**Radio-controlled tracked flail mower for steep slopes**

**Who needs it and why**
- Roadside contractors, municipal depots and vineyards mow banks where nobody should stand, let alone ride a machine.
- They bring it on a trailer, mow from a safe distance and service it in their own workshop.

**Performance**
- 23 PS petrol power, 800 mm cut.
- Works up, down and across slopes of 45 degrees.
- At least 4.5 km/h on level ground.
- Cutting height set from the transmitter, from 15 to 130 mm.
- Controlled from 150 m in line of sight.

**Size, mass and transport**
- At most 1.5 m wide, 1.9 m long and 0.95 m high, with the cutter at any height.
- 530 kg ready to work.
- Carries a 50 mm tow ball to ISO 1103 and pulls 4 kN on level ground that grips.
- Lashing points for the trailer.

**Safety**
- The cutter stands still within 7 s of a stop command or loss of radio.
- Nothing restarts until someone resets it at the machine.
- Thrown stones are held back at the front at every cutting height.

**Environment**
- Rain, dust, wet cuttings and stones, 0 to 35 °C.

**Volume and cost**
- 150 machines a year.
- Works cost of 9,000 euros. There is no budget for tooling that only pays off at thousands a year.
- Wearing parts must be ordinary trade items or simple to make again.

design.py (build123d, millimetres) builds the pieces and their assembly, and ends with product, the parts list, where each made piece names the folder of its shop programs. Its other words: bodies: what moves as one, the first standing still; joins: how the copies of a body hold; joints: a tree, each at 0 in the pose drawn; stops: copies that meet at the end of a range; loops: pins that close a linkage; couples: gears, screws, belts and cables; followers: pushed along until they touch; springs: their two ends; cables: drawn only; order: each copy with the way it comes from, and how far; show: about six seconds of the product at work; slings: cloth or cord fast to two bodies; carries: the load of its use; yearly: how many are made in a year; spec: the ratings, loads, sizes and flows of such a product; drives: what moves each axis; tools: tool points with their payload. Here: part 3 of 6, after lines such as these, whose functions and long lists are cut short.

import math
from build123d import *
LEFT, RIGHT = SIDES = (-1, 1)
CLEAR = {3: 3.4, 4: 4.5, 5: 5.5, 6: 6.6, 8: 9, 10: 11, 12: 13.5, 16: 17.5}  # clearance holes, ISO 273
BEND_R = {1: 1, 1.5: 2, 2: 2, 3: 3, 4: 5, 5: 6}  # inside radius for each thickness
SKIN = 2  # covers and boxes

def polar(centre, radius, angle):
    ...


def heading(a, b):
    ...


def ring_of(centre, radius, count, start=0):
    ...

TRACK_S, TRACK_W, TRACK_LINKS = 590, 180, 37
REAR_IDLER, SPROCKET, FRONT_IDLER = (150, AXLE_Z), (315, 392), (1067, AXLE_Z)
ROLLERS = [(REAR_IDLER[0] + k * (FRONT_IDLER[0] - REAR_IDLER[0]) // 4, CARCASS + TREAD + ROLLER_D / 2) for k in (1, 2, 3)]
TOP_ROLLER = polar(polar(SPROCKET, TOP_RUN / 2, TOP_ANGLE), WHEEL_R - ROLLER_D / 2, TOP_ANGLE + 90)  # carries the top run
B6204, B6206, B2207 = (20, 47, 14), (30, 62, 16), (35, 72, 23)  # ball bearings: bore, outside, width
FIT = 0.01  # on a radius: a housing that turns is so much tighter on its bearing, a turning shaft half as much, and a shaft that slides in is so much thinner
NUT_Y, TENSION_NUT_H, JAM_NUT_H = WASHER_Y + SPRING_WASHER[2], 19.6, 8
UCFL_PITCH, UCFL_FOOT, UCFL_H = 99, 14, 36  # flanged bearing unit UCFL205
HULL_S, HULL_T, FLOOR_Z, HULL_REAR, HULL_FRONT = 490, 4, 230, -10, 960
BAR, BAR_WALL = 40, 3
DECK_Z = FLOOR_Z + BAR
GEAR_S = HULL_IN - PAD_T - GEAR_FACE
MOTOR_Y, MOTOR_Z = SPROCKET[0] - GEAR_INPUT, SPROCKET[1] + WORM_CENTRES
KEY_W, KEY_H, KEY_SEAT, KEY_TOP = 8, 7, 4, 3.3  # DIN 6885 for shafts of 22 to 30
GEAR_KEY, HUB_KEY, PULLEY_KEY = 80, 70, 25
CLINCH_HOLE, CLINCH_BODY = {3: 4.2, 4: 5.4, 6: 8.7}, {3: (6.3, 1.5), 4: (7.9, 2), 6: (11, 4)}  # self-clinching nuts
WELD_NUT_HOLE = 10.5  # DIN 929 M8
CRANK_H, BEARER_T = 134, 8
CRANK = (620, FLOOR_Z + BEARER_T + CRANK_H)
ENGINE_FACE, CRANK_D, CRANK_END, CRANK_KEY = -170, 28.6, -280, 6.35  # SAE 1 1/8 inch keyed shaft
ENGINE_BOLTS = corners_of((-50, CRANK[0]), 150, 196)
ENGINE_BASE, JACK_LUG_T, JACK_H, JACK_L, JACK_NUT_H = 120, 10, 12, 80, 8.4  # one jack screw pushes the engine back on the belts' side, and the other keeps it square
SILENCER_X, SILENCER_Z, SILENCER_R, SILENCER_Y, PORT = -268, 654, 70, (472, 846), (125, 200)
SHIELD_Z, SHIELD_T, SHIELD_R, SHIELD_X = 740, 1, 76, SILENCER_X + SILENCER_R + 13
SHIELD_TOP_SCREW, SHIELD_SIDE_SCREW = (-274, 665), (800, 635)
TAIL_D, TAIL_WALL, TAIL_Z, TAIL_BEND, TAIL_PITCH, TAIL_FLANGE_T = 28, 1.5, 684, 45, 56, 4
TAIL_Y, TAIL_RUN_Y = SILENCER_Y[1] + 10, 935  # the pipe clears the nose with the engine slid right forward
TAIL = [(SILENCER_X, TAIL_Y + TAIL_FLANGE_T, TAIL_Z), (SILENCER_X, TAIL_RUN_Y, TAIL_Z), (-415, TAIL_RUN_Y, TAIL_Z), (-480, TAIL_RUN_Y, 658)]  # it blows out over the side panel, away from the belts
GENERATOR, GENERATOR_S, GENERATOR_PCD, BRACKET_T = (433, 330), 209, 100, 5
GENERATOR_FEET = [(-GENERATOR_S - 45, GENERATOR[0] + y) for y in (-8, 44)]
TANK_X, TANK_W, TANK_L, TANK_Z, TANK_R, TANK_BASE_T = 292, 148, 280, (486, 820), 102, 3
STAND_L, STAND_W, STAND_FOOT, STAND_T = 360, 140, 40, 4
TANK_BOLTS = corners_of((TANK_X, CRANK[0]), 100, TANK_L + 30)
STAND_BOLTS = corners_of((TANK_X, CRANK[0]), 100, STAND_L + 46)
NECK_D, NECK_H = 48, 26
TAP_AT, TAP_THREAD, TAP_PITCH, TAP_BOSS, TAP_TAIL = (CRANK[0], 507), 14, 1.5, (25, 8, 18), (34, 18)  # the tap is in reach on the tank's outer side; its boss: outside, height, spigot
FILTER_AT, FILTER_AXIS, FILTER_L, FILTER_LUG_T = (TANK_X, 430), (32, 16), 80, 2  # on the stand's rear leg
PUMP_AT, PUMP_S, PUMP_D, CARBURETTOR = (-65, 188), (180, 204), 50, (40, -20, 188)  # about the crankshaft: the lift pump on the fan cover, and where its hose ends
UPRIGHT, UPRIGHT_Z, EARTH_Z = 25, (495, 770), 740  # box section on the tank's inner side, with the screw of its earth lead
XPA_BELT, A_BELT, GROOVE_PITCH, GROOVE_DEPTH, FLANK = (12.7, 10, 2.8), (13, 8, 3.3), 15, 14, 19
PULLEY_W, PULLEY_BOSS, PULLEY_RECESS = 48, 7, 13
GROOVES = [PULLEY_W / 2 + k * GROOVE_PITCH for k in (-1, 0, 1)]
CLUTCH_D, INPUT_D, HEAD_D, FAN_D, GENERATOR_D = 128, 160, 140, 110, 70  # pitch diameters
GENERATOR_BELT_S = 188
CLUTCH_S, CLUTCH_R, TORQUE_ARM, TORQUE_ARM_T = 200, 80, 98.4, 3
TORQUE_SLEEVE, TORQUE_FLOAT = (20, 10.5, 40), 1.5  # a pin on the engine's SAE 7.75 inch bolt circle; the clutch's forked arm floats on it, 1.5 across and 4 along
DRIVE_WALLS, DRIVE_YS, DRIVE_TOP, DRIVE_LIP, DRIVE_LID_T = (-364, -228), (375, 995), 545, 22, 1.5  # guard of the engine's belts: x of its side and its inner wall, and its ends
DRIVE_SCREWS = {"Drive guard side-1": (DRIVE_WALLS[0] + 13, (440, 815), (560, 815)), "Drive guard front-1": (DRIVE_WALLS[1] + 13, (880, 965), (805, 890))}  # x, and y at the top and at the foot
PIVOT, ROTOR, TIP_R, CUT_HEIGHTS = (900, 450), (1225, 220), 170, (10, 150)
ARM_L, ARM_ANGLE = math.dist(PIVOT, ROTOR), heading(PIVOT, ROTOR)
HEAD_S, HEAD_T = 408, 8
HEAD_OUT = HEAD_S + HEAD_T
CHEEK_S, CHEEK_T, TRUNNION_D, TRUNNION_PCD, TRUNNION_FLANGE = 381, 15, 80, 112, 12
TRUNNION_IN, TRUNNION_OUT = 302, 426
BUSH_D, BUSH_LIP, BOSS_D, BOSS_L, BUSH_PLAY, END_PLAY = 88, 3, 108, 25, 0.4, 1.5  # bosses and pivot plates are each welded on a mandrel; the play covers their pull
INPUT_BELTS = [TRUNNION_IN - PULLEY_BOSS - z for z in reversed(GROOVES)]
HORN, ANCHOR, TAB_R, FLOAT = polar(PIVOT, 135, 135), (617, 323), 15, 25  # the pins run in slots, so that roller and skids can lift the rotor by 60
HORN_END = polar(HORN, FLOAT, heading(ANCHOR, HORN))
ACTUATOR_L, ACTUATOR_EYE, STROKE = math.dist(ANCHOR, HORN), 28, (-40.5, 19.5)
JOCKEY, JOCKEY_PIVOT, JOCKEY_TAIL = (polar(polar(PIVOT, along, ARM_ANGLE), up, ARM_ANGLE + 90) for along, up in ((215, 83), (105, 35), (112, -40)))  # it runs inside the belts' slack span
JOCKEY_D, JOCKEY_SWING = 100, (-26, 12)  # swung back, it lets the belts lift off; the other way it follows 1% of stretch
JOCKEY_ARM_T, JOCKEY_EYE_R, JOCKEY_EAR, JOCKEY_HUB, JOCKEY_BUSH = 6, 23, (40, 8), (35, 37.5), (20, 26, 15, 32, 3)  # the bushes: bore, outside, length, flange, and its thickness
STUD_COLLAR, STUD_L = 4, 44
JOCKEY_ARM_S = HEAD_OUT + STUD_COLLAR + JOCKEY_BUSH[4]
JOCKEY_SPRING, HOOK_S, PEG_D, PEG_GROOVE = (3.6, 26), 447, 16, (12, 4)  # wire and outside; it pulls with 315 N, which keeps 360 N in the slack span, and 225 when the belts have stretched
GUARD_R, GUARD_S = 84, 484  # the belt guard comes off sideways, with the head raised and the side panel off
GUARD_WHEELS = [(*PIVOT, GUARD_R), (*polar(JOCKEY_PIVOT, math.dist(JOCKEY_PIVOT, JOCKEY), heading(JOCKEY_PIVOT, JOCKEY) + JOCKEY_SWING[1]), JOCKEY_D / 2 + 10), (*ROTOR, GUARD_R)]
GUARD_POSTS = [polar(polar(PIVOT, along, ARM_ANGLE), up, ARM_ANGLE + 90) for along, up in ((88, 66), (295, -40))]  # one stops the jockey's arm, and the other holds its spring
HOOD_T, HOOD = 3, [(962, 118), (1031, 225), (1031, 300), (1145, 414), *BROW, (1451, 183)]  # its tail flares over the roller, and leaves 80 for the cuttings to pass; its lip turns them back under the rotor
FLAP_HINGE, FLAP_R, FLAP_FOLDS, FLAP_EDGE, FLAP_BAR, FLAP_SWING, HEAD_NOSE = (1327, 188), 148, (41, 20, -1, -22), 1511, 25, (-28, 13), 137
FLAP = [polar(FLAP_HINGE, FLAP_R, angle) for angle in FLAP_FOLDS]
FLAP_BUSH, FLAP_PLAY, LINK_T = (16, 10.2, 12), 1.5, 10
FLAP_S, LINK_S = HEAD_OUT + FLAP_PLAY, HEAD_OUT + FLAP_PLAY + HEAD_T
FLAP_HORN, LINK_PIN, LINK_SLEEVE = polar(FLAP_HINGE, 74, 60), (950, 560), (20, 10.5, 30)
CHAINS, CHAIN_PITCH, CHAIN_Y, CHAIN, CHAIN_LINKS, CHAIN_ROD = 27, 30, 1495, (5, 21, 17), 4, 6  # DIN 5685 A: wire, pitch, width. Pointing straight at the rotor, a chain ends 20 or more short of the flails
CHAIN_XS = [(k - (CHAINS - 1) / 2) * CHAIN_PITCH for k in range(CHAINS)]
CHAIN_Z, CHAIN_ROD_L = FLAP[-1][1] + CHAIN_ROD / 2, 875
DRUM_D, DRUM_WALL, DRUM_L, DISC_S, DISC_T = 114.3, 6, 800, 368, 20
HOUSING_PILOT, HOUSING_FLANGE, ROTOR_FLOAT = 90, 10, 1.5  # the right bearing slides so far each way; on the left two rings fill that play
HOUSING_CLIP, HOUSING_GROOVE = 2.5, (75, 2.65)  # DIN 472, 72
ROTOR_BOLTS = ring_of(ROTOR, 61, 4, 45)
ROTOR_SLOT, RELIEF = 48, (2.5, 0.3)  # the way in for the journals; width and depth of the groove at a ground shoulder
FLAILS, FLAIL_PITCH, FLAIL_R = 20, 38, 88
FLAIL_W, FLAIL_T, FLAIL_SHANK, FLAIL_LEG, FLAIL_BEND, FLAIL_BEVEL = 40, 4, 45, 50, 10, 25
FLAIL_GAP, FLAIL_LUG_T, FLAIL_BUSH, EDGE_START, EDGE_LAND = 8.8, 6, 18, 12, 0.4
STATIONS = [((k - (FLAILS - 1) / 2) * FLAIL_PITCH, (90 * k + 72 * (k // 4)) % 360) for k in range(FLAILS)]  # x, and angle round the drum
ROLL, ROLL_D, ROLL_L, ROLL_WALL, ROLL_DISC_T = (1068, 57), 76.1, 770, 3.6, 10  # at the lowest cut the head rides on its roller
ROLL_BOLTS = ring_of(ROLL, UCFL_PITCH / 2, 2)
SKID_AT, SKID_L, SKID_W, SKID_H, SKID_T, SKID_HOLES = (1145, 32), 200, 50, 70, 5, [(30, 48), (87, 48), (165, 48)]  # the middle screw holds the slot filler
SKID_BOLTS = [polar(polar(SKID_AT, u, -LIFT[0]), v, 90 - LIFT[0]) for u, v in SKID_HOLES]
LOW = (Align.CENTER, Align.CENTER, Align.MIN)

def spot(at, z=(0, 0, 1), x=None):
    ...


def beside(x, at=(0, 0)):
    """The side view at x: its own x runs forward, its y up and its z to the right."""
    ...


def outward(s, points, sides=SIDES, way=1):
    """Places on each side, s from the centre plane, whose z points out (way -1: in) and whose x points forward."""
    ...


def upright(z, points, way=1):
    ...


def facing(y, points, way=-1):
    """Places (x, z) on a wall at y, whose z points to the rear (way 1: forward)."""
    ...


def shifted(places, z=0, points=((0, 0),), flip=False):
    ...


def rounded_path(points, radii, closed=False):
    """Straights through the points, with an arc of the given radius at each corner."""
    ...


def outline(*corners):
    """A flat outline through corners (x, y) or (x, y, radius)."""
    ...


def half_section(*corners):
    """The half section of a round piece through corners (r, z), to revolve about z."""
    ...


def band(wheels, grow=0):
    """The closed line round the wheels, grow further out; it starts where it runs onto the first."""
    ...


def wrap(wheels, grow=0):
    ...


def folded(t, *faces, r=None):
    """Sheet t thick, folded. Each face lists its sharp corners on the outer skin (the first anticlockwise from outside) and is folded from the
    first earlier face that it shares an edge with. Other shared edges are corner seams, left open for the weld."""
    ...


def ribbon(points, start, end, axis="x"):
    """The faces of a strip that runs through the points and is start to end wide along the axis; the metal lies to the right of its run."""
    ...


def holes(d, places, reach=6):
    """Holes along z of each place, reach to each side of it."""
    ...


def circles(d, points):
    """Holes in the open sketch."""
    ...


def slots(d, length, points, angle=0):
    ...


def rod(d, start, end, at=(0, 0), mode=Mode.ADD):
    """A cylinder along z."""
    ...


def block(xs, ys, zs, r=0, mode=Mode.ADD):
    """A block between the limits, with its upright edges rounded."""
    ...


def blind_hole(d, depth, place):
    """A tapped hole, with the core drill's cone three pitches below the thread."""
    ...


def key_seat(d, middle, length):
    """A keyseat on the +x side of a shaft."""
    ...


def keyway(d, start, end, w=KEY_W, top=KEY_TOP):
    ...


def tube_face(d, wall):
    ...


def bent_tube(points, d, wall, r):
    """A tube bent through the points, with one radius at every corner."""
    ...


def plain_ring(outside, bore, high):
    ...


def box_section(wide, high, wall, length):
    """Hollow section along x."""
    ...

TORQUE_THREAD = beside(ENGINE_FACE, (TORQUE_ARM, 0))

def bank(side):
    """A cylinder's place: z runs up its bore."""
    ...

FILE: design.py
def make_engine_block():
    with BuildPart() as engine:
        extrude(Plane.YZ.offset(ENGINE_FACE) * outline((-112, -114, 20), (112, -114, 20), (112, 105, 70), (-112, 105, 70)), 70 - ENGINE_FACE)
        block((-150, 50), (-ENGINE_BASE, ENGINE_BASE), (-CRANK_H, -110), 12)
        block((-95, 40), (-45, 45), (100, 250), 20)  # carburettor and inlet
        for side in SIDES:
            with Locations(bank(side) * Pos(0, 0, 90)):
                Cylinder(50, 130, align=LOW)
            with Locations(*[bank(side) * Pos(0, 0, z) for z in range(135, 210, 14)]):
                Box(128, 124, 4)  # cooling fins
            add(bank(side) * Solid.extrude(Pos(0, 0, 212) * outline((-64, -60, 14), (64, -60, 14), (64, 60, 14), (-64, 60, 14)), (0, 0, 42)))
            add(bank(side) * Solid.extrude_taper(Pos(0, 0, 254) * outline((-52, -44, 16), (52, -44, 16), (52, 44, 16), (-52, 44, 16)), (0, 0, 26), 12))
        with Locations(beside(-10, (-148, -40))):
            Cylinder(38, 160)  # starter
        with Locations(spot((-40, 110, -50), (0, 1, 0))):
            Cylinder(37, 76, align=LOW)  # oil filter
        holes(40.1, [beside(0)], 200)
        holes(10, upright(-CRANK_H, [(x, y - CRANK[0]) for x, y in ENGINE_BOLTS]) + [TORQUE_THREAD], 28)
    return engine.part


def make_fan_cover():
    with BuildPart() as cover:
        extrude(Plane.YZ.offset(70) * wrap([(0, 0, 128), (-165, 130, 55), (-90, 215, 30), (90, 215, 30), (165, 130, 55)]), 110)
        fillet(cover.faces().sort_by(Axis.X)[-1].edges(), 22)
        with Locations(beside(180)):
            Cylinder(104, 28)
        holes(180, [beside(70)], 120)
        with BuildSketch(Plane.YZ.offset(194)):
            with PolarLocations(62, 18):
                SlotOverall(54, 9)
        extrude(amount=-5, mode=Mode.SUBTRACT)
        holes(14, [spot((PUMP_S[0], *PUMP_AT), Vector(CARBURETTOR) - Vector(PUMP_S[0], *PUMP_AT))], 130)  # for the pump's hose
    return cover.part


def make_fuel_pump():
    """Worked by the crankcase's pulses; its inlet points to the rear."""
    with BuildPart() as pump:
        with Locations(beside(PUMP_S[0], PUMP_AT)):
            Cylinder(PUMP_D / 2, PUMP_S[1] - PUMP_S[0], align=LOW)
        with Locations(spot((PUMP_S[1] - 10, *PUMP_AT), (0, -1, 0))):
            Cylinder(4, PUMP_D / 2 + 18, align=LOW)
    return pump.part


def make_air_cleaner():
    with BuildPart() as cleaner:
        for z, wide, long, x in ((250, 262, 276, -15), (322, 252, 262, -15), (352, 216, 240, -19)):
            with BuildSketch(Plane.XY.offset(z)):
                with Locations((x, 0)):
                    RectangleRounded(wide, long, 36)
        loft(ruled=True)
        for side in SIDES:
            block((-48, -26), sorted((side * 118, side * 140)), (285, 350), 3)  # clips
            block((-51, -23), sorted((side * 104, side * 145)), (343, 352), 8, mode=Mode.SUBTRACT)  # their notches
        block((-103, 65), (-92, 92), (350.5, 352), 22, mode=Mode.SUBTRACT)  # sunk panel
    return cleaner.part


def make_crankshaft():
    """z runs out of the engine's left side, from the centre plane; with its flywheel and key."""
    with BuildPart() as shaft:
        rod(40, -75, -ENGINE_FACE + 3)
        rod(170, -170, -70.1)
        rod(CRANK_D, 0, -CRANK_END)
        block((0, CRANK_D / 2 + 3), (-CRANK_KEY / 2, CRANK_KEY / 2), (10 - ENGINE_FACE, -CRANK_END - 10))
        rod(10, -CRANK_END - 30, -CRANK_END, mode=Mode.SUBTRACT)
    return shaft.part


TAIL_SCREWS = facing(TAIL_Y, [(SILENCER_X, TAIL_Z + k * TAIL_PITCH / 2) for k in SIDES], 1)
SHIELD_SCREWS = upright(SHIELD_Z, [SHIELD_TOP_SCREW]) + [beside(SHIELD_X, SHIELD_SIDE_SCREW)]
SHIELD_BOSSES = shifted(SHIELD_SCREWS, -SHIELD_T)


def make_silencer():
    """With its two header pipes, in the product's coordinates."""
    with BuildPart() as silencer:
        with Locations(spot((SILENCER_X, SILENCER_Y[0], SILENCER_Z), (0, 1, 0))):
            Cylinder(SILENCER_R, SILENCER_Y[1] - SILENCER_Y[0], align=LOW)
        fillet(silencer.edges().filter_by(GeomType.CIRCLE), 10)
        for side in SIDES:
            y, z = CRANK[0] + side * PORT[0], CRANK[1] + PORT[1]
            path = rounded_path([(-114, y, z), (SILENCER_X, y, z), (SILENCER_X, y, SILENCER_Z)], [0, 45, 0])
            sweep(Plane(path @ 0, z_dir=path % 0) * Face(Wire.make_circle(14)), path)
        extrude(Plane(facing(SILENCER_Y[1] - 12, [(SILENCER_X, TAIL_Z)], 1)[0]) * tail_flange_face(), TAIL_Y - SILENCER_Y[1] + 12, dir=(0, 1, 0))
        with Locations(*shifted(SHIELD_BOSSES, -30)):
            Cylinder(8, 30, align=LOW)
        holes(TAIL_D - 2 * TAIL_WALL, facing(TAIL_Y, [(SILENCER_X, TAIL_Z)], 1), 40)
        holes(6, TAIL_SCREWS + SHIELD_BOSSES, 14)
    return silencer.part


def tail_flange_face():
    return wrap([(0, TAIL_PITCH / 2, 10), (1, 0, 21), (0, -TAIL_PITCH / 2, 10), (-1, 0, 21)])


def make_tail_flange():
    with BuildPart() as flange:
        with BuildSketch():
            add(tail_flange_face())
            circles(TAIL_D - 2 * TAIL_WALL, [(0, 0)])
            circles(CLEAR[6], [(0, k * TAIL_PITCH / 2) for k in SIDES])
        extrude(amount=TAIL_FLANGE_T)
    return flange.part


def make_tail_pipe():
    return bent_tube(TAIL, TAIL_D, TAIL_WALL, TAIL_BEND)


def make_heat_shield():
    with BuildPart() as shield:
        add(folded(SHIELD_T, *ribbon([(-290, SHIELD_Z), (SHIELD_X, SHIELD_Z), (SHIELD_X, 605)], SILENCER_Y[0] - 4, SILENCER_Y[1] + 8, "y"), r=SHIELD_R))
        holes(CLEAR[6], SHIELD_SCREWS)
    return shield.part


def groove(belt, pitch_d, z, depth):
    """The corners of a V-groove at z whose flanks the belt lies on."""
    rim, half = pitch_d / 2 + belt[2], belt[0] / 2
    foot = half - depth * math.tan(math.radians(FLANK))
    return [(rim, z - half), (rim - depth, z - foot), (rim - depth, z + foot), (rim, z + half)]


def make_crank_pulley():
    """Drives the generator; z as on the crankshaft."""
    start, rim = 3 - ENGINE_FACE, FAN_D / 2 + A_BELT[2]
    with BuildPart() as wheel:
        revolve(half_section((CRANK_D / 2, start), (24, start), (24, GENERATOR_BELT_S - 10), (rim, GENERATOR_BELT_S - 10), *groove(A_BELT, FAN_D, GENERATOR_BELT_S, 12), (rim, GENERATOR_BELT_S + 10),
                             (24, GENERATOR_BELT_S + 10), (24, CLUTCH_S), (CRANK_D / 2, CLUTCH_S)), Axis.Z)
        keyway(CRANK_D, start, CLUTCH_S, CRANK_KEY, 3.2)
    return wheel.part


def make_clutch_hub():
    """z as on the crankshaft: rotor, armature, and three grooves for the head."""
    disc, end, rim = CLUTCH_S + 28.2, TRUNNION_IN - PULLEY_BOSS, CLUTCH_D / 2 + XPA_BELT[2]
    collar = [(CRANK_D / 2, CLUTCH_S), (28, CLUTCH_S), (28, CLUTCH_S + 2.8), (24, CLUTCH_S + 2.8)]  # holds the field's bearing
    with BuildPart() as hub:
        revolve(half_section(*collar, (24, disc), (CLUTCH_R - 5, disc), (CLUTCH_R - 5, end - PULLEY_W - 4), (rim, end - PULLEY_W - 4),
                             *[p for s in INPUT_BELTS for p in groove(XPA_BELT, CLUTCH_D, s, GROOVE_DEPTH)], (rim, end), (30, end), (30, 1 - CRANK_END), (CRANK_D / 2, 1 - CRANK_END)), Axis.Z)
        keyway(CRANK_D, CLUTCH_S, end, CRANK_KEY, 3.2)
    return hub.part


def make_clutch_field():
    """Coil and brake shroud, which their bearing on the hub alone locates; a forked arm keeps them from turning."""
    back = CLUTCH_S + 3
    with BuildPart() as field:
        with BuildSketch(Plane.XY.offset(back)):
            add(wrap([(56, 0, 30), (TORQUE_ARM + 4, 0, 22)]))
            slots(TORQUE_SLEEVE[0] + 2 * TORQUE_FLOAT, 40, [(TORQUE_ARM + 20, 0)])
        extrude(amount=TORQUE_ARM_T)
        revolve(half_section((24.1, back), (CLUTCH_R, back), (CLUTCH_R, CLUTCH_S + 45), (CLUTCH_R - 4, CLUTCH_S + 45), (CLUTCH_R - 4, CLUTCH_S + 28), (24.1, CLUTCH_S + 28)), Axis.Z)
    return field.part


def make_generator():
    """z runs outward from its face."""
    with BuildPart() as generator:
        rod(126, 0, 26)
        rod(116, 26, 112)
        rod(126, 112, 140)
        chamfer(generator.edges().sort_by(Axis.Z)[-1], 8)
        with PolarLocations(60, 16):
            with Locations((0, 0, 69)):
                Box(12, 8, 70, mode=Mode.SUBTRACT)
        block((-20, 20), (-74, -50), (112, 136), 2)  # terminal box
        rod(80.6, 12, 120, mode=Mode.SUBTRACT)
        rod(17.1, 0, 132, mode=Mode.SUBTRACT)
        holes(8, upright(0, ring_of((0, 0), GENERATOR_PCD / 2, 4, 45)), 18)
    return generator.part


def make_generator_rotor():
    """With its pulley."""
    belt, rim = GENERATOR_BELT_S - GENERATOR_S, GENERATOR_D / 2 + A_BELT[2]
    with BuildPart() as rotor:
        revolve(half_section((0, belt - 10), (rim, belt - 10), *groove(A_BELT, GENERATOR_D, belt, 12), (rim, belt + 10), (8.5, belt + 10), (8.5, 12.1), (40, 12.1), (40, 119.9), (8.5, 119.9), (8.5, 130), (0, 130)), Axis.Z)
    return rotor.part


def make_generator_bracket():
    (y, z), x = GENERATOR, BRACKET_T - GENERATOR_S
    heel = [(x, y + k * 66, FLOOR_Z) for k in SIDES]
    with BuildPart() as bracket:
        add(folded(BRACKET_T, [*heel, (x, y + 66, z + 30), (x, y + 44, z + 56), (x, y - 44, z + 56), (x, y - 66, z + 30)], [*heel, (x - 72, y + 66, FLOOR_Z), (x - 72, y - 66, FLOOR_Z)]))
        holes(80, outward(GENERATOR_S, [GENERATOR], [LEFT]))
        holes(CLEAR[8], outward(GENERATOR_S, ring_of(GENERATOR, GENERATOR_PCD / 2, 4, 45), [LEFT]))
        holes(WELD_NUT_HOLE, upright(FLOOR_Z, GENERATOR_FEET))
    return bracket.part


def make_tank_shell():
    low, high = TANK_Z[0] + TANK_BASE_T, TANK_Z[1]
    with BuildPart() as shell:
        add(folded(SKIN, *ribbon([(-TANK_L / 2, low), (-TANK_L / 2, high), (TANK_L / 2, high), (TANK_L / 2, low)], -TANK_W / 2, TANK_W / 2), r=TANK_R))
        holes(NECK_D - 3.7, [Pos(0, 0, high)])
    return shell.part


def tank_side(tap):
    half, low, high = TANK_L / 2 - SKIN, TANK_Z[0] + TANK_BASE_T, TANK_Z[1] - SKIN
    with BuildPart() as side:
        with BuildSketch():
            add(outline((-half, low), (half, low), (half, high, TANK_R), (-half, high, TANK_R)))
            if tap:
                circles(TAP_BOSS[2] + 0.3, [(0, TAP_AT[1])])
        extrude(amount=SKIN)
    return side.part


def make_inner_tank_side():
    return tank_side(False)


def make_outer_tank_side():
    return tank_side(True)


def make_tank_base():
    with BuildPart() as base:
        with BuildSketch():
            RectangleRounded(TANK_W + 8, TANK_L + 56, 8)
            circles(CLEAR[8], [(x - TANK_X, y - CRANK[0]) for x, y in TANK_BOLTS])
        extrude(amount=TANK_BASE_T)
    return base.part


def make_tank_upright():
    with BuildPart() as post:
        add(box_section(UPRIGHT, UPRIGHT, SKIN, UPRIGHT_Z[1] - UPRIGHT_Z[0]))
        holes(WELD_NUT_HOLE, [Pos(EARTH_Z - sum(UPRIGHT_Z) / 2, 0, UPRIGHT / 2)])
    return post.part


def make_filler_neck():
    """Thread M48 x 2."""
    r, bore = NECK_D / 2, NECK_D / 2 - 5
    with BuildPart() as neck:
        revolve(half_section((bore, -4), (r - 2, -4), (r - 2, 0), (r + 1, 0), (r + 1, 6), (r, 6), (r, NECK_H - 1.5), (r - 1.5, NECK_H), (bore, NECK_H)), Axis.Z)
    return neck.part


def make_fuel_cap():
    with BuildPart() as cap:
        revolve(half_section((NECK_D / 2, 11), (32, 11), (32, 27, 2), (24, 30), (0, 30), (0, NECK_H), (NECK_D / 2, NECK_H)), Axis.Z)
        with PolarLocations(35, 10):
            with Locations((0, 0, 23)):
                Cylinder(6, 16, mode=Mode.SUBTRACT)
    return cap.part

def make_tap_boss():
    """Tapped M14 x 1.5."""
    outside, high, spigot = TAP_BOSS
    with BuildPart() as boss:
        revolve(half_section((TAP_THREAD / 2, -4), (spigot / 2 - 0.5, -4), (spigot / 2, -3.5), (spigot / 2, 0), (outside / 2, 0), (outside / 2, high - 0.5), (outside / 2 - 0.5, high), (TAP_THREAD / 2, high)), Axis.Z)
    return boss.part


TAP_OUTLET = spot((0, 0, TAP_TAIL[1]), (-1, 0, 0))


def make_fuel_tap():
    """Seats on z = 0; its strainer reaches to the middle of the tank, and its hose tail points to -x."""
    strainer = -TAP_BOSS[1] - TANK_W / 2
    with BuildPart() as tap:
        rod(8, strainer, 0)
        rod(TAP_THREAD, -12, 0)
        extrude(hexagon(19), 6)
        rod(18, 6, 30)
        with Locations(TAP_OUTLET):
            Cylinder(4, TAP_TAIL[0], align=LOW)
            Cylinder(2.5, TAP_TAIL[0], align=LOW, mode=Mode.SUBTRACT)
        rod(5, strainer, 10, mode=Mode.SUBTRACT)
        rod(12.04, 10, 30, mode=Mode.SUBTRACT)
    return tap.part


def make_fuel_tap_lever():
    """With its plug; open when it lies along the hose."""
    with BuildPart() as lever:
        rod(12, 10, 30)
        extrude(Pos(0, 0, 30) * wrap([(0, 0, 9), (-32, 0, 4)]), 6)
        rod(5, 10, TAP_TAIL[1] + 3, mode=Mode.SUBTRACT)
        with Locations(TAP_OUTLET):
            Cylinder(2.4, 10, align=LOW, mode=Mode.SUBTRACT)
    return lever.part


def make_fuel_filter():
    """Its lug lies on z = 0."""
    with BuildPart() as strainer:
        block((-10, 10), (-10, FILTER_AXIS[0]), (0, FILTER_LUG_T), 3)
        with Locations(beside(0, FILTER_AXIS)):
            Cylinder(15, FILTER_L - 36)
            Cylinder(4, FILTER_L)
        holes(CLEAR[6], [Pos(0, 0)])
    return strainer.part


def make_tank_stand():
    half = [(STAND_L / 2, TANK_Z[0]), (STAND_L / 2, FLOOR_Z + STAND_T), (STAND_L / 2 + STAND_FOOT, FLOOR_Z + STAND_T)]
    with BuildPart() as stand:
        add(folded(STAND_T, *ribbon([(-y, z) for y, z in reversed(half)] + half, -STAND_W / 2, STAND_W / 2)))
        holes(CLEAR[8], upright(FLOOR_Z, [(x - TANK_X, y - CRANK[0]) for x, y in STAND_BOLTS]))
        holes(CLEAR[8], upright(TANK_Z[0], [(x - TANK_X, y - CRANK[0]) for x, y in TANK_BOLTS]))
        holes(80, [spot((0, k * STAND_L / 2, 330), (0, 1, 0)) for k in SIDES])
        holes(CLEAR[6], facing(-STAND_L / 2, [(0, FILTER_AT[1])]))
    return stand.part


def make_stand_web():
    """Closes a side of the stand, and braces it fore and aft."""
    half, low, high = STAND_L / 2 - STAND_T, FLOOR_Z + 12, TANK_Z[0] - STAND_T
    with BuildPart() as web:
        with BuildSketch():
            add(outline((-half, low), (half, low), (half, high, BEND_R[STAND_T]), (-half, high, BEND_R[STAND_T])))
            with Locations((0, (low + high) / 2)):
                RectangleRounded(220, 130, 50, mode=Mode.SUBTRACT)
        extrude(amount=SKIN)
    return web.part


# Belt drive and lift

INPUT_LINE = [(*CRANK, CLUTCH_D / 2), (*PIVOT, INPUT_D / 2)]
GENERATOR_LINE = [(*CRANK, FAN_D / 2), (*GENERATOR, GENERATOR_D / 2)]
HEAD_LINE = [(*PIVOT, HEAD_D / 2), (*JOCKEY, JOCKEY_D / 2), (*ROTOR, HEAD_D / 2)]


def v_belt(line, section):
    wide, high, above = section
    path, foot = band(line), wide / 2 - high * math.tan(math.radians(FLANK))
    with BuildPart() as belt:
        start = Plane(path @ 0, x_dir=Vector(0, 0, 1).cross(path % 0), z_dir=path % 0)
        sweep(start * outline((above, -wide / 2), (above, wide / 2), (above - high, foot), (above - high, -foot)), path)
    return belt.part


def make_engine_belt():
    return v_belt(INPUT_LINE, XPA_BELT)


def make_rotor_belt():
    return v_belt(HEAD_LINE, XPA_BELT)


def make_generator_belt():
    return v_belt(GENERATOR_LINE, A_BELT)


DRIVE_TOPS = {sheet: upright(DRIVE_TOP, [(x, y) for y in tops]) for sheet, (x, tops, _) in DRIVE_SCREWS.items()}
DRIVE_FEET = {sheet: upright(FLOOR_Z, [(x, y) for y in feet], -1) for sheet, (x, _, feet) in DRIVE_SCREWS.items()}


def drive_wall(x, corners):
    """The faces of a wall through corners (y, z), with a lip toward the engine along its top and its foot."""
    edges = [[(y, z) for y, z in corners if z == level] for level in (DRIVE_TOP, FLOOR_Z)]
    return [[(x, *p) for p in corners], *[[(x, *a), (x, *b), (x + DRIVE_LIP, *b), (x + DRIVE_LIP, *a)] for a, b in edges]]


def make_drive_guard_side():
    """From the gearbox to behind the pivot plate."""
    with BuildPart() as side:
        add(folded(SKIN, *drive_wall(DRIVE_WALLS[0], [(410, DRIVE_TOP), (835, DRIVE_TOP), (835, FLOOR_Z), (535, FLOOR_Z), (410, 330)])))
        holes(CLINCH_HOLE[6], DRIVE_TOPS["Drive guard side-1"] + DRIVE_FEET["Drive guard side-1"])
    return side.part


def make_drive_guard_front():
    """From the crankcase over the front crossbar, and round the input pulley to the pivot plate."""
    x, front, low, high, bar = DRIVE_WALLS[1], DRIVE_YS[1], DECK_Z + 10, DRIVE_TOP - 10, HULL_FRONT - BAR - 10
    wall = [(756, DRIVE_TOP), (front - 14, DRIVE_TOP), (front - 10, high), (front, high), (front, low + 30), (front - 10, low + 30), (front - 30, low), (bar, low), (bar, FLOOR_Z), (756, FLOOR_Z)]
    with BuildPart() as guard:
        add(folded(SKIN, *drive_wall(x, wall), [(x, front, high), (x, front, low + 30), (2 - CHEEK_S, front, low + 30), (2 - CHEEK_S, front, high)]))
        holes(CLINCH_HOLE[6], DRIVE_TOPS["Drive guard front-1"] + DRIVE_FEET["Drive guard front-1"])
    return guard.part


def make_drive_guard_lid():
    """Slides out forward; it also keeps the silencer's heat off the belts."""
    top, inner = DRIVE_TOP + DRIVE_LID_T, ENGINE_FACE - 2
    with BuildPart() as lid:
        add(folded(DRIVE_LID_T, *ribbon([(2 - CHEEK_S, top), (inner, top), (inner, top - 25)], *DRIVE_YS, "y")))
        holes(CLEAR[6], sum(DRIVE_TOPS.values(), []))
    return lid.part


def pulley(pitch_d):
    """Its boss bears on z = 0; the end bolt lies in a recess."""
    rim, end = pitch_d / 2 + XPA_BELT[2], PULLEY_BOSS + PULLEY_W
    grooves = [p for z in GROOVES for p in groove(XPA_BELT, pitch_d, PULLEY_BOSS + z, GROOVE_DEPTH)]
    with BuildPart() as wheel:
        revolve(half_section((15.5, 0), (20, 0), (20, PULLEY_BOSS), (rim - 0.5, PULLEY_BOSS), (rim, PULLEY_BOSS + 0.5), *grooves, (rim, end - 0.5), (rim - 0.5, end), (rim - 22, end),
                             (rim - 24, end - PULLEY_RECESS), (15, end - PULLEY_RECESS), (15, 0.5)), Axis.Z)
        keyway(30, 0, end)
    return wheel.part


def make_input_pulley():
    return pulley(INPUT_D)


def make_head_pulley():
    return pulley(HEAD_D)


PULLEY_HUB, KEY_MIDDLE = PULLEY_BOSS + PULLEY_W - PULLEY_RECESS, 4 + PULLEY_KEY / 2
JACKSHAFT_SEATS = [(30, way * ((TRUNNION_OUT - TRUNNION_IN) / 2 + KEY_MIDDLE), PULLEY_KEY) for way in SIDES]
STUB_SEAT = (30, TRUNNION_OUT - DISC_S + KEY_MIDDLE, PULLEY_KEY)


def make_jackshaft():
    """Its middle lies amid the trunnion."""
    face = (TRUNNION_OUT - TRUNNION_IN) / 2
    shoulder, end = face - B6206[2], face + PULLEY_HUB - 1
    half = [(17.5, shoulder - 0.5), (17, shoulder), (15 + FIT / 2, shoulder), (15 + FIT / 2, face - 1), (15 - FIT, face), (15 - FIT, end - 1), (14, end)]
    with BuildPart() as shaft:
        revolve(half_section((0, -end), *[(r, -z) for r, z in reversed(half)], *half, (0, end)), Axis.Z)
        for way, seat in zip(SIDES, JACKSHAFT_SEATS):
            blind_hole(10, 22, spot((0, 0, way * end), (0, 0, way)))
            key_seat(*seat)
    return shaft.part


def trunnion(start, bore):
    """z runs outward from where its flange bears on the pivot plate."""
    end, r, flange = TRUNNION_OUT - CHEEK_S, TRUNNION_D / 2 - 0.03, TRUNNION_PCD / 2 + 14
    back = [(flange, -TRUNNION_FLANGE + 1), (flange - 1, -TRUNNION_FLANGE)] + [(r, -TRUNNION_FLANGE), (r, start + 1), (r - 1, start)] * (start < -TRUNNION_FLANGE)
    journal = (TRUNNION_D - BUSH_PLAY) / 2
    with BuildPart() as pin:
        revolve(half_section((journal - 1.5, end), (journal, end - 1.5), (journal, CHEEK_T + 1), (r, CHEEK_T), (r, 0), (flange - 1, 0), (flange, -1), *back, *bore), Axis.Z)
        holes(CLEAR[10], upright(0, ring_of((0, 0), TRUNNION_PCD / 2, 4, 45)), TRUNNION_FLANGE)
    return pin.part


def make_jackshaft_trunnion():
    start, end, seat, wide = TRUNNION_IN - CHEEK_S, TRUNNION_OUT - CHEEK_S, (B6206[1] - FIT) / 2, B6206[2] + 0.1  # seats K6 for bearings with C3 clearance, and deep enough that the pulleys don't preload the bearings
    return trunnion(start, [(seat + 1, start), (seat, start + 1), (seat, start + wide), (27, start + wide), (27, end - wide), (seat, end - wide), (seat, end - 1), (seat + 1, end)])


def make_plain_trunnion():
    return trunnion(-TRUNNION_FLANGE, [(30, -TRUNNION_FLANGE), (30, TRUNNION_OUT - CHEEK_S)])


def make_arm_boss():
    r, bore = BOSS_D / 2, BUSH_D / 2
    with BuildPart() as boss:
        revolve(half_section((bore + 1, 0), (r - 1, 0), (r, 1), (r, BOSS_L - 1), (r - 1, BOSS_L), (bore, BOSS_L), (bore, 1)), Axis.Z)
    return boss.part


def make_arm_bush():
    """Greased when it is fitted. It is 0.09 tight in its boss, which closes its bore by as much."""
    r, bore = BUSH_D / 2 + 0.045, TRUNNION_D / 2 + 0.045
    with BuildPart() as bush:
        revolve(half_section((bore + 1, -BUSH_LIP), (50, -BUSH_LIP), (50, 0), (r, 0), (r, BOSS_L - 1), (r - 0.5, BOSS_L), (bore, BOSS_L), (bore, 1 - BUSH_LIP)), Axis.Z)
    return bush.part


def make_actuator_case():
    """The rear pin lies along y at the origin, the rod points to +z and the motor lies at -x."""
    half = ACTUATOR_EYE / 2
    with BuildPart() as case:
        extrude(Pos(0, 0, 26) * wrap([(0, 0, 26), (-46, 0, 26)]), 42)
        rod(38, 68, 190)
        rod(41, 176, 190)
        rod(42, 68, 160, (-46, 0))
        extrude(Plane.XZ * outline((-half, 27), (-half, -half, half), (half, -half, half - 0.01), (half, 27)), half, both=True)
        block((-20, 20), (-HEAD_T / 2 - 0.2, HEAD_T / 2 + 0.2), (-20, 24), mode=Mode.SUBTRACT)
        holes(10.2, [Rot(90, 0, 0)], ACTUATOR_EYE)
        rod(25.2, 64, 190, mode=Mode.SUBTRACT)
    return case.part


def make_actuator_rod():
    """Its pin lies along y at the origin; the fork is deep enough for the horn to float in."""
    half, throat = ACTUATOR_EYE / 2, FLOAT + 25
    with BuildPart() as ram:
        rod(25, -184, -throat - 2)
        extrude(Plane.XZ * outline((12, -throat - 5), (12, 12, 12), (-12, 12, 11.99), (-12, -throat - 5)), half, both=True)
        block((-20, 20), (-HEAD_T / 2 - 0.2, HEAD_T / 2 + 0.2), (-throat, 20), mode=Mode.SUBTRACT)
        holes(10.2, [Rot(90, 0, 0)], ACTUATOR_EYE)
    return ram.part


def make_jockey_pulley():
    rim, seat, wide = JOCKEY_D / 2 + XPA_BELT[2], B6204[1] / 2 - FIT, B6204[2]
    grooves = [p for z in GROOVES for p in groove(XPA_BELT, JOCKEY_D, z, GROOVE_DEPTH)]
    bore = [(seat + 1, PULLEY_W), (seat, PULLEY_W - 1), (seat, STUD_L - wide), (20, STUD_L - wide), (20, wide), (seat, wide), (seat, 1), (seat + 1, 0)]
    with BuildPart() as wheel:
        revolve(half_section((rim - 0.5, 0), (rim, 0.5), *grooves, (rim, PULLEY_W - 0.5), (rim - 0.5, PULLEY_W), *bore), Axis.Z)
    return wheel.part


def make_jockey_stud():
    """One stands on the side plate and carries the arm, and one on the arm carries the pulley; a circlip holds each."""
    clip, r = STUD_COLLAR + STUD_L, B6204[0] / 2 - FIT
    with BuildPart() as stud:
        revolve(half_section((0, 0), (12.5, 0), (12.5, STUD_COLLAR), (r, STUD_COLLAR), (r, clip), (9.5, clip), (9.5, clip + 1.3), (r, clip + 1.3), (r, clip + 2.7), (9.5, clip + 3.2), (0, clip + 3.2)), Axis.Z)
        blind_hole(10, 18, spot((0, 0, 0), (0, 0, -1)))
    return stud.part


def make_jockey_arm():
    """A bell crank. Its ear meets a post of the guard when the arm is swung right back."""
    eye, post, (reach, tip) = (*JOCKEY_PIVOT, JOCKEY_EYE_R), GUARD_POSTS[0], JOCKEY_EAR
    touching = math.degrees(math.acos((JOCKEY_EYE_R - tip) / reach) - math.acos((JOCKEY_EYE_R + PEG_D / 2) / math.dist(JOCKEY_PIVOT, post)))
    with BuildPart() as arm:
        with BuildSketch():
            for end in ((*JOCKEY, 16), (*JOCKEY_TAIL, 12), (*polar(JOCKEY_PIVOT, reach, heading(JOCKEY_PIVOT, post) + touching - JOCKEY_SWING[0]), tip)):
                add(wrap([eye, end]))
            circles(JOCKEY_HUB[0] + 0.3, [JOCKEY_PIVOT])
            circles(10.4, [JOCKEY, JOCKEY_TAIL])
        extrude(amount=JOCKEY_ARM_T)
    return arm.part


def make_jockey_hub():
    r, bore, long = JOCKEY_HUB[0] / 2, JOCKEY_BUSH[1] / 2 - FIT, JOCKEY_HUB[1]
    with BuildPart() as hub:
        revolve(half_section((bore + 0.5, 0), (r - 0.5, 0), (r, 0.5), (r, long - 0.5), (r - 0.5, long), (bore + 0.5, long), (bore, long - 0.5), (bore, 0.5)), Axis.Z)
    return hub.part


def make_jockey_bush():
    """Its flange bears on z = 0."""
    bore, outside, long, flange, thick = JOCKEY_BUSH
    with BuildPart() as bush:
        rod(outside, thick - long, 0)
        rod(flange, 0, thick)
        rod(bore + 2 * FIT, thick - long, thick, mode=Mode.SUBTRACT)
    return bush.part


def hook_groove(z):
    """The corners of the groove at z in which a hook of the jockey's spring lies."""
    floor, half = PEG_GROOVE[0] / 2, PEG_GROOVE[1] / 2
    return [(PEG_D / 2, z - half), (floor, z - half), (floor, z + half), (PEG_D / 2, z + half)]


def make_spring_peg():
    """Stands on the jockey's arm."""
    hook = HOOK_S - JOCKEY_ARM_S - JOCKEY_ARM_T
    with BuildPart() as peg:
        revolve(half_section((0, -5), (4.5, -5), (5, -4.5), (5, 0), (PEG_D / 2, 0), *hook_groove(hook), (PEG_D / 2, hook + 5), (PEG_D / 2 - 1, hook + 6), (0, hook + 6)), Axis.Z)
    return peg.part


def make_jockey_spring():
    """From the peg at the origin to the post, along z."""
    (wire, outside), long = JOCKEY_SPRING, math.dist(JOCKEY_TAIL, GUARD_POSTS[1])
    r = (outside - wire) / 2
    eye = r - (wire + PEG_GROOVE[0]) / 2
    with BuildPart() as hook:
        path = Plane.YZ * rounded_path([(r, eye + 13), (r, eye - r), (-r, eye - r), (-r, eye + 4)], [0, r, r, 0])
        sweep(Plane(path @ 0, z_dir=path % 0) * Face(Wire.make_circle(wire / 2 - 0.02)), path)
    with BuildPart() as spring:
        extrude(Pos(0, 0, eye + 12) * tube_face(outside, wire), long - 2 * (eye + 12))
        with Locations(Pos(0, 0, 0), Location((0, 0, long), (180, 0, 0))):
            add(hook.part)
    return spring.part


def make_guard_cover():
    with BuildPart() as cover:
        with BuildSketch():
            add(wrap(GUARD_WHEELS, SKIN))
            circles(CLEAR[8], GUARD_POSTS)
        extrude(amount=SKIN)
    return cover.part


def make_guard_rim():
    with BuildPart() as rim:
        with BuildSketch():
            add(wrap(GUARD_WHEELS, SKIN))
            add(wrap(GUARD_WHEELS), mode=Mode.SUBTRACT)
            with Locations(polar(polar(PIVOT, ARM_L / 2, ARM_ANGLE), GUARD_R, ARM_ANGLE - 90)):
                Rectangle(1, 20, rotation=ARM_ANGLE, mode=Mode.SUBTRACT)  # the seam
        extrude(amount=GUARD_S - HEAD_OUT - 1)
    return rim.part


def make_guard_post():
    long = GUARD_S - HEAD_OUT
    with BuildPart() as post:
        revolve(half_section((0, 0), (PEG_D / 2, 0), *hook_groove(HOOK_S - HEAD_OUT), (PEG_D / 2, long), (0, long)), Axis.Z)
        blind_hole(8, 18, Pos(0, 0, long))
    return post.part


# Flail head

def head_plate(side):
    (tail, _), (back, _) = HOOD[:2]
    tangent = lambda angle, along: polar(polar(FLAP_HINGE, HEAD_NOSE, angle), along, angle + 90)
    nose = [(*tangent(-55, -14), 20), (*polar(FLAP_HINGE, HEAD_NOSE / math.cos(math.radians(50)), -5), HEAD_NOSE), (*tangent(45, 30), 10)]  # round the flap's hinge
    body = [(tail - 12, 70, 20), (1000, 26, 20), *nose, (1412, 382, 12), (1382, 428, 20), (1100, 428), (back - 16, 330), (back - 16, 228, 20), (tail - 12, 128, 10)]
    with BuildPart() as plate:
        with BuildSketch():
            add(outline(*body))
            add(wrap(GUARD_WHEELS if side == LEFT else [(*PIVOT, 72), (1130, 330, 98)]))
            add(wrap([(*PIVOT, 50), (*HORN, TAB_R), (*HORN_END, TAB_R)]))
            circles(BOSS_D + 0.3, [PIVOT])
            slots(10.4, FLOAT, [polar(HORN, FLOAT / 2, heading(HORN, HORN_END))], heading(HORN, HORN_END))
            circles(HOUSING_PILOT + 0.3, [ROTOR])
            slots(ROTOR_SLOT, ROTOR[1], [(ROTOR[0], ROTOR[1] / 2)], 90)  # rotor and roller come in from below
            slots(28, ROLL[1], [(ROLL[0], ROLL[1] / 2)], 90)
            circles(8, ROTOR_BOLTS + SKID_BOLTS[::2])
            circles(CLEAR[12], ROLL_BOLTS)
            circles(10, [FLAP_HINGE])
            if side == LEFT:
                circles(10.4, [JOCKEY_PIVOT])
        extrude(amount=HEAD_T)
    return plate.part


def make_left_head_plate():
    return head_plate(LEFT)


def make_right_head_plate():
    return head_plate(RIGHT)


def make_slot_filler():
    """Shuts a side plate's slot from the skid up to the bearing housing."""
    half = ROTOR_SLOT / 2 - 0.3
    with BuildPart() as filler:
        with BuildSketch():
            add(outline((ROTOR[0] - half, 52, 3), (ROTOR[0] + half, 56, 3), (ROTOR[0] + half, ROTOR[1]), (ROTOR[0] - half, ROTOR[1])))
            circles(HOUSING_PILOT + 1, [ROTOR])
            circles(8, SKID_BOLTS[1:2])
        extrude(amount=HEAD_T)
    return filler.part


def make_hood():
    with BuildPart() as hood:
        add(folded(HOOD_T, *ribbon(HOOD, -HEAD_S, HEAD_S)))
    return hood.part


def make_head_crossbar():
    return box_section(BAR, BAR, BAR_WALL, 2 * HEAD_S)


def make_intake_flap():
    shelf = FLAP[-1][1]
    with BuildPart() as flap:
        add(folded(HOOD_T, *ribbon([*FLAP, (FLAP_EDGE, shelf)], -FLAP_S, FLAP_S)))
        with BuildSketch(Plane.XY.offset(shelf)):
            with Locations(*[(x, CHAIN_Y) for x in CHAIN_XS]):
                SlotOverall(CHAIN[2] + 4, CHAIN[0] + 1, rotation=90)
        extrude(amount=-HOOD_T, mode=Mode.SUBTRACT)
    return flap.part


def make_flap_bar():
    """Pushes the growth over, and keeps the flap from twisting."""
    return box_section(FLAP_BAR, FLAP_BAR, SKIN, 2 * FLAP_S)


def make_flap_cheek():
    """Cut away below, where it passes the skid."""
    (y, z), low = FLAP_HINGE, FLAP[-1][1] - 9
    rim = [(y + 113, z - 16, 12), (y + 125, low, 6), (FLAP_EDGE, low, 6), (FLAP_EDGE, z + 50, 20), (*polar(FLAP_HINGE, FLAP_R + 8, FLAP_FOLDS[0] + 3), 8)]
    with BuildPart() as cheek:
        with BuildSketch():
            add(outline((y - 26, z - 16, 16), *rim, (*polar(FLAP_HORN, 20, 150), 15)))
            circles(FLAP_BUSH[0] + 0.3, [FLAP_HINGE])
            circles(10, [FLAP_HORN])
            circles(CLEAR[CHAIN_ROD], [(CHAIN_Y, CHAIN_Z)])
        extrude(amount=HEAD_T)
    return cheek.part


def make_flap_link():
    with BuildPart() as link:
        with BuildSketch():
            add(wrap([(*LINK_PIN, 14), (*FLAP_HORN, 14)]))
            with Locations(LINK_PIN, FLAP_HORN):
                Circle(19)
            circles(FLAP_BUSH[0] + 0.3, [LINK_PIN, FLAP_HORN])
        extrude(amount=LINK_T)
    return link.part


def make_curtain_chain():
    """Hangs from the origin; its first link lies in the yz plane."""
    wire, pitch, wide = CHAIN
    r, half = (wide - wire) / 2, (pitch + wire) / 2
    with BuildPart() as link:
        path = Plane.YZ * band([(0, half - r, r), (0, r - half, r)])
        sweep(Plane(path @ 0, z_dir=path % 0) * Face(Wire.make_circle(wire / 2)), path)
    with BuildPart() as chain:
        with Locations(*[Location((0, 0, -pitch / 2 - k * (pitch - 0.05)), (0, 0, 90 * (k % 2))) for k in range(CHAIN_LINKS)]):
            add(link.part)
    return chain.part


def make_rotor_drum():
    return plain_ring(DRUM_D, DRUM_D - 2 * DRUM_WALL, DRUM_L)


def make_rotor_disc():
    return plain_ring(DRUM_D - 2 * DRUM_WALL - 0.4, 40.3, DISC_T)


BEARING_S = TRUNNION_OUT - B2207[2]
STUB_SHOULDERS = (BEARING_S - DISC_S, TRUNNION_OUT - DISC_S - 0.5)
STUB_SEATS, STUB_CENTRE = (B2207[0] + FIT, 30 - 2 * FIT), 5  # ground diameters, the bearing's and the pulley's; the idle end's centre hole


def rotor_stub(driven, stock):
    """z runs outward from the face of the disc. The rotor is welded between centres in a jig, and its seats are then ground in one holding; stock is what the lathe leaves on them."""
    (seat, step), (wide, deep) = STUB_SHOULDERS, RELIEF
    end = step + PULLEY_HUB - 0.5
    bearing, pulley_ = (d / 2 for d in STUB_SEATS)
    ground = lambda r, start, stop: [(r - deep, start), (r - deep, start + wide), (r + stock, start + wide), (r + stock, stop - 1 - stock), (r - 1, stop)]
    nose = [*ground(pulley_, step, end), (0, end)] if driven else [(STUB_CENTRE / 2, step), (0, step - STUB_CENTRE / 2)]
    with BuildPart() as stub:
        revolve(half_section((0, -DISC_T - 6), (19, -DISC_T - 6), (20, -DISC_T - 5), (20, 0), (22.5, 0), (22.5, seat - 0.5), (22, seat), *ground(bearing, seat, step), *nose), Axis.Z)
        if driven:
            blind_hole(10, 22, Pos(0, 0, end))
            key_seat(*STUB_SEAT)
    return stub.part


def make_driven_stub(stock=0):
    return rotor_stub(True, stock)


def make_idle_stub(stock=0):
    return rotor_stub(False, stock)


def make_rotor_bearing_housing():
    """z runs outward from the side plate; the pilot reaches into the drum and keeps grass from wrapping. The seat is H7, so that the outer ring can slide."""
    lip, seat, pilot, start = TRUNNION_OUT + ROTOR_FLOAT - HEAD_OUT, B2207[1] / 2, HOUSING_PILOT / 2, DISC_S + 22 - HEAD_OUT
    far, floor = BEARING_S - ROTOR_FLOAT - HEAD_OUT, HOUSING_GROOVE[0] / 2
    near = far - HOUSING_GROOVE[1]
    with BuildPart() as housing:
        revolve(half_section((seat + 1, start), (pilot - 1, start), (pilot, start + 1), (pilot, 0), (73, 0), (73, HOUSING_FLANGE - 1), (72, HOUSING_FLANGE), (pilot, HOUSING_FLANGE), (pilot - 4, lip + 4),
                             (31, lip + 4), (31, lip), (seat, lip), (seat, far), (floor, far), (floor, near), (seat, near), (seat, start + 1)), Axis.Z)
        holes(CLEAR[8], upright(0, [(y - ROTOR[0], z - ROTOR[1]) for y, z in ROTOR_BOLTS]), HOUSING_FLANGE)
    return housing.part


def make_housing_circlip():
    with BuildPart() as clip:
        add(plain_ring(HOUSING_GROOVE[0], 63, HOUSING_CLIP))
        block((0, 40), (-8, 8), (0, HOUSING_CLIP), mode=Mode.SUBTRACT)
    return clip.part


def make_flail_lug():
    """The drum's axis is z, and the flail's pivot lies on +x."""
    with BuildPart() as lug:
        with BuildSketch():
            add(outline((40, -28), (FLAIL_R + 16, -15, 14), (FLAIL_R + 16, 15, 14), (40, 28)))
            circles(DRUM_D, [(0, 0)])
            circles(12.3, [(FLAIL_R, 0)])
        extrude(amount=FLAIL_LUG_T / 2, both=True)
    return lug.part


FLAIL_EYE = Location((-FLAIL_SHANK * math.cos(math.pi / 4), 0, FLAIL_SHANK * math.sin(math.pi / 4)), (0, 45, 0))  # on the back of the shank


def make_flail_blade():
    """The cutting leg lies on z = 0 along +x, bevelled on both edges so that it can be turned round."""
    half, top = FLAIL_W / 2, FLAIL_SHANK + FLAIL_W / 2 - 2
    on_shank = lambda u, y: (-u * math.cos(math.pi / 4), y, u * math.sin(math.pi / 4))
    shank = [(0, -half, 0), (0, half, 0), on_shank(top - 9, half), on_shank(top, half - 11), on_shank(top, 11 - half), on_shank(top - 9, -half)]
    with BuildPart() as blade:
        add(folded(FLAIL_T, [(0, -half, 0), (0, half, 0), (FLAIL_LEG, half, 0), (FLAIL_LEG, -half, 0)], shank, r=FLAIL_BEND))
        holes(FLAIL_BUSH + 0.4, [FLAIL_EYE])
        for side in SIDES:
            run = FLAIL_T / math.tan(math.radians(FLAIL_BEVEL))
            extrude(Plane.YZ.offset(EDGE_START) * outline((side * half, EDGE_LAND), (side * half, FLAIL_T + EDGE_LAND), (side * (half - run), FLAIL_T + EDGE_LAND)), FLAIL_LEG, dir=(1, 0, 0), mode=Mode.SUBTRACT)
    return blade.part


def make_roller_tube():
    return plain_ring(ROLL_D, ROLL_D - 2 * ROLL_WALL, ROLL_L)


def make_roller_disc():
    return plain_ring(ROLL_D - 2 * ROLL_WALL - 0.4, 25.3, ROLL_DISC_T)


def make_roller_stub():
    end = HEAD_OUT + UCFL_H + 2 - ROLL_L / 2
    with BuildPart() as stub:
        revolve(half_section((0, -22), (12.5, -22), (12.5, end - 1), (11.5, end), (0, end)), Axis.Z)
    return stub.part


def skid(side):
    """Level when the head is at its lowest; the side plate's face is at x = 0."""
    x = side * SKID_W
    sole = [(0, 0, 0), (0, SKID_L, 0), (x, SKID_L, 0), (x, 0, 0)]
    with BuildPart() as shoe:
        add(folded(SKID_T, sole[::side], [*sole[:2], (0, SKID_L - 15, SKID_H), (0, 10, SKID_H)], [*sole[1:3], (x, SKID_L + 34, 28), (side * 14, SKID_L + 34, 28)]))
        holes(CLEAR[8], [beside(0, p) for p in SKID_HOLES])
    return shoe.part


def make_left_skid():
    return skid(LEFT)


def make_right_skid():
    return skid(RIGHT)


# Standard parts, drawn simply

def hexagon(across):
    return outline(*ring_of((0, 0), across / math.sqrt(3), 6))


FLANGED = {6: (10, 6.6, 14.2, 6), 8: (13, 8.1, 18, 8), 10: (15, 9.2, 22.3, 10), 12: (16, 11.5, 26.6, 12)}  # across flats, bolt's head, flange, nut's height


def flange_head(d, high, across):
    flange = FLANGED[d][2]
    revolve(half_section((0, 0), (flange / 2, 0), (flange / 2, d / 6), (across / 2 - 0.5, d / 3), (0, d / 3)), Axis.Z)
    extrude(hexagon(across), high)


def flange_bolt(d, length):
    """DIN 6921."""
    with BuildPart() as bolt:
        flange_head(d, FLANGED[d][1], FLANGED[d][0])
        rod(d, -length, 0)
    return bolt.part


def flange_nut(d):
    """DIN 6923."""
    with BuildPart() as nut:
        flange_head(d, FLANGED[d][3], 18 if d == 12 else FLANGED[d][0])
        rod(d, 0, 2 * d, mode=Mode.SUBTRACT)
    return nut.part


def lock_nut(d):
    """ISO 7040."""
    across, body, high = {6: (10, 5.2, 7), 8: (13, 6.8, 9.2), 10: (16, 8.4, 11.4), 12: (18, 10.8, 14.4), 16: (24, 14.8, TENSION_NUT_H)}[d]
    with BuildPart() as nut:
        extrude(hexagon(across), body)
        rod(0.88 * across, body, high)
        rod(d, 0, high, mode=Mode.SUBTRACT)
    return nut.part


def round_head_screw(d, length, head, high, crown):
    with BuildPart() as screw:
        revolve(half_section((0, -length), (d / 2, -length), (d / 2, 0), (head / 2, 0), (head / 2, high - crown), (head / 2 - crown, high), (0, high)), Axis.Z)
        extrude(Pos(0, 0, high) * hexagon(0.6 * d), -0.55 * high, mode=Mode.SUBTRACT)
    return screw.part


def button_screw(d, length):
    """ISO 7380."""
    return round_head_screw(d, length, {3: 5.7, 4: 7.6, 5: 9.5, 6: 10.5, 8: 14, 10: 17.5}[d], 0.55 * d, 0.35 * d)


def cap_screw(d, length):
    """ISO 4762."""
    return round_head_screw(d, length, 1.5 * d + 1, d, 0.08 * d)


def hexagon_screw(d, length):
    """ISO 4017."""
    across, high = {10: (16, 6.4)}[d]
    with BuildPart() as screw:
        extrude(hexagon(across), high)
        rod(d, -length, 0)
    return screw.part


def grub_screw():
    """ISO 4026 M6 x 5."""
    with BuildPart() as screw:
        revolve(half_section((0, -5), (2, -5), (3, -4), (3, 0), (0, 0)), Axis.Z)
        extrude(hexagon(3), -2, mode=Mode.SUBTRACT)
    return screw.part


def studding(d, length):
    with BuildPart() as bar:
        rod(d, -length, 0)
    return bar.part


def clinch_nut(d):
    shank, (body, high) = CLINCH_HOLE[d] / 2, CLINCH_BODY[d]
    with BuildPart() as nut:
        revolve(half_section((d / 2, -0.9), (shank, -0.9), (shank, 0), (body / 2, 0), (body / 2, high), (d / 2, high)), Axis.Z)
    return nut.part


def weld_nut():
    """DIN 929 M8."""
    with BuildPart() as nut:
        extrude(hexagon(14), 5.6)
        rod(WELD_NUT_HOLE - 0.2, -0.9, 0)
        rod(8, -1, 6, mode=Mode.SUBTRACT)
    return nut.part


def parallel_key(length):
    """DIN 6885 A; it lies along z with its underside on x = 0."""
    with BuildPart() as key:
        with BuildSketch(Plane((0, 0, 0), x_dir=(0, 0, 1), z_dir=(1, 0, 0))):
            SlotOverall(length, KEY_W)
        extrude(amount=KEY_H)
    return key.part


def bearing_ring(outside, bore, wide, seat):
    """With its corners broken on the side where it is seated."""
    with BuildPart() as ring:
        add(plain_ring(outside, bore, wide))
        chamfer(ring.edges().filter_by(GeomType.CIRCLE).filter_by(lambda edge: abs(edge.radius - seat / 2) < 0.01), 0.5)
    return ring.part


def inner_ring(bearing):
    return bearing_ring(bearing[0] + 0.32 * (bearing[1] - bearing[0]), bearing[0], bearing[2], bearing[0])


def outer_ring(bearing):
    return bearing_ring(bearing[1], bearing[0] + 0.32 * (bearing[1] - bearing[0]) + 0.2, bearing[2], bearing[1])


def make_circlip():
    """DIN 471 20 x 1.2."""
    with BuildPart() as clip:
        add(plain_ring(24.2, 19, 1.2))
        block((0, 15), (-1, 1), (0, 2), mode=Mode.SUBTRACT)
    return clip.part


# Where the copies stand

HERE = [Location()]
IDLERS, FIXED_WHEELS = [REAR_IDLER, FRONT_IDLER], [REAR_IDLER, *ROLLERS, TOP_ROLLER]
WHEELS = [*IDLERS, *ROLLERS, TOP_ROLLER]
TRACK_XS = [side * TRACK_S for side in SIDES]
GEARBOXES = [beside(side * GEAR_S, SPROCKET) for side in SIDES]
MOTORS = [spot((side * GEAR_S, MOTOR_Y, MOTOR_Z), (0, -1, 0), (1, 0, 0)) for side in SIDES]
ENGINE = Pos(0, *CRANK)
TANK = Pos(TANK_X, CRANK[0], 0)
TAP = outward(TANK_X + TANK_W / 2 + TAP_BOSS[1], [TAP_AT], [RIGHT])[0]
FILTER = facing(CRANK[0] - STAND_L / 2, [FILTER_AT])[0]

FLAIL_PINS = [beside(x, ROTOR) * Rot(0, 0, angle) * Pos(FLAIL_R, 0) for x, angle in STATIONS]
ACTUATORS = [spot((side * (HEAD_S + HEAD_T / 2), *ANCHOR), Vector(0, *HORN) - Vector(0, *ANCHOR), Vector(0, *polar((0, 0), 1, heading(ANCHOR, HORN) - 90))) for side in SIDES]
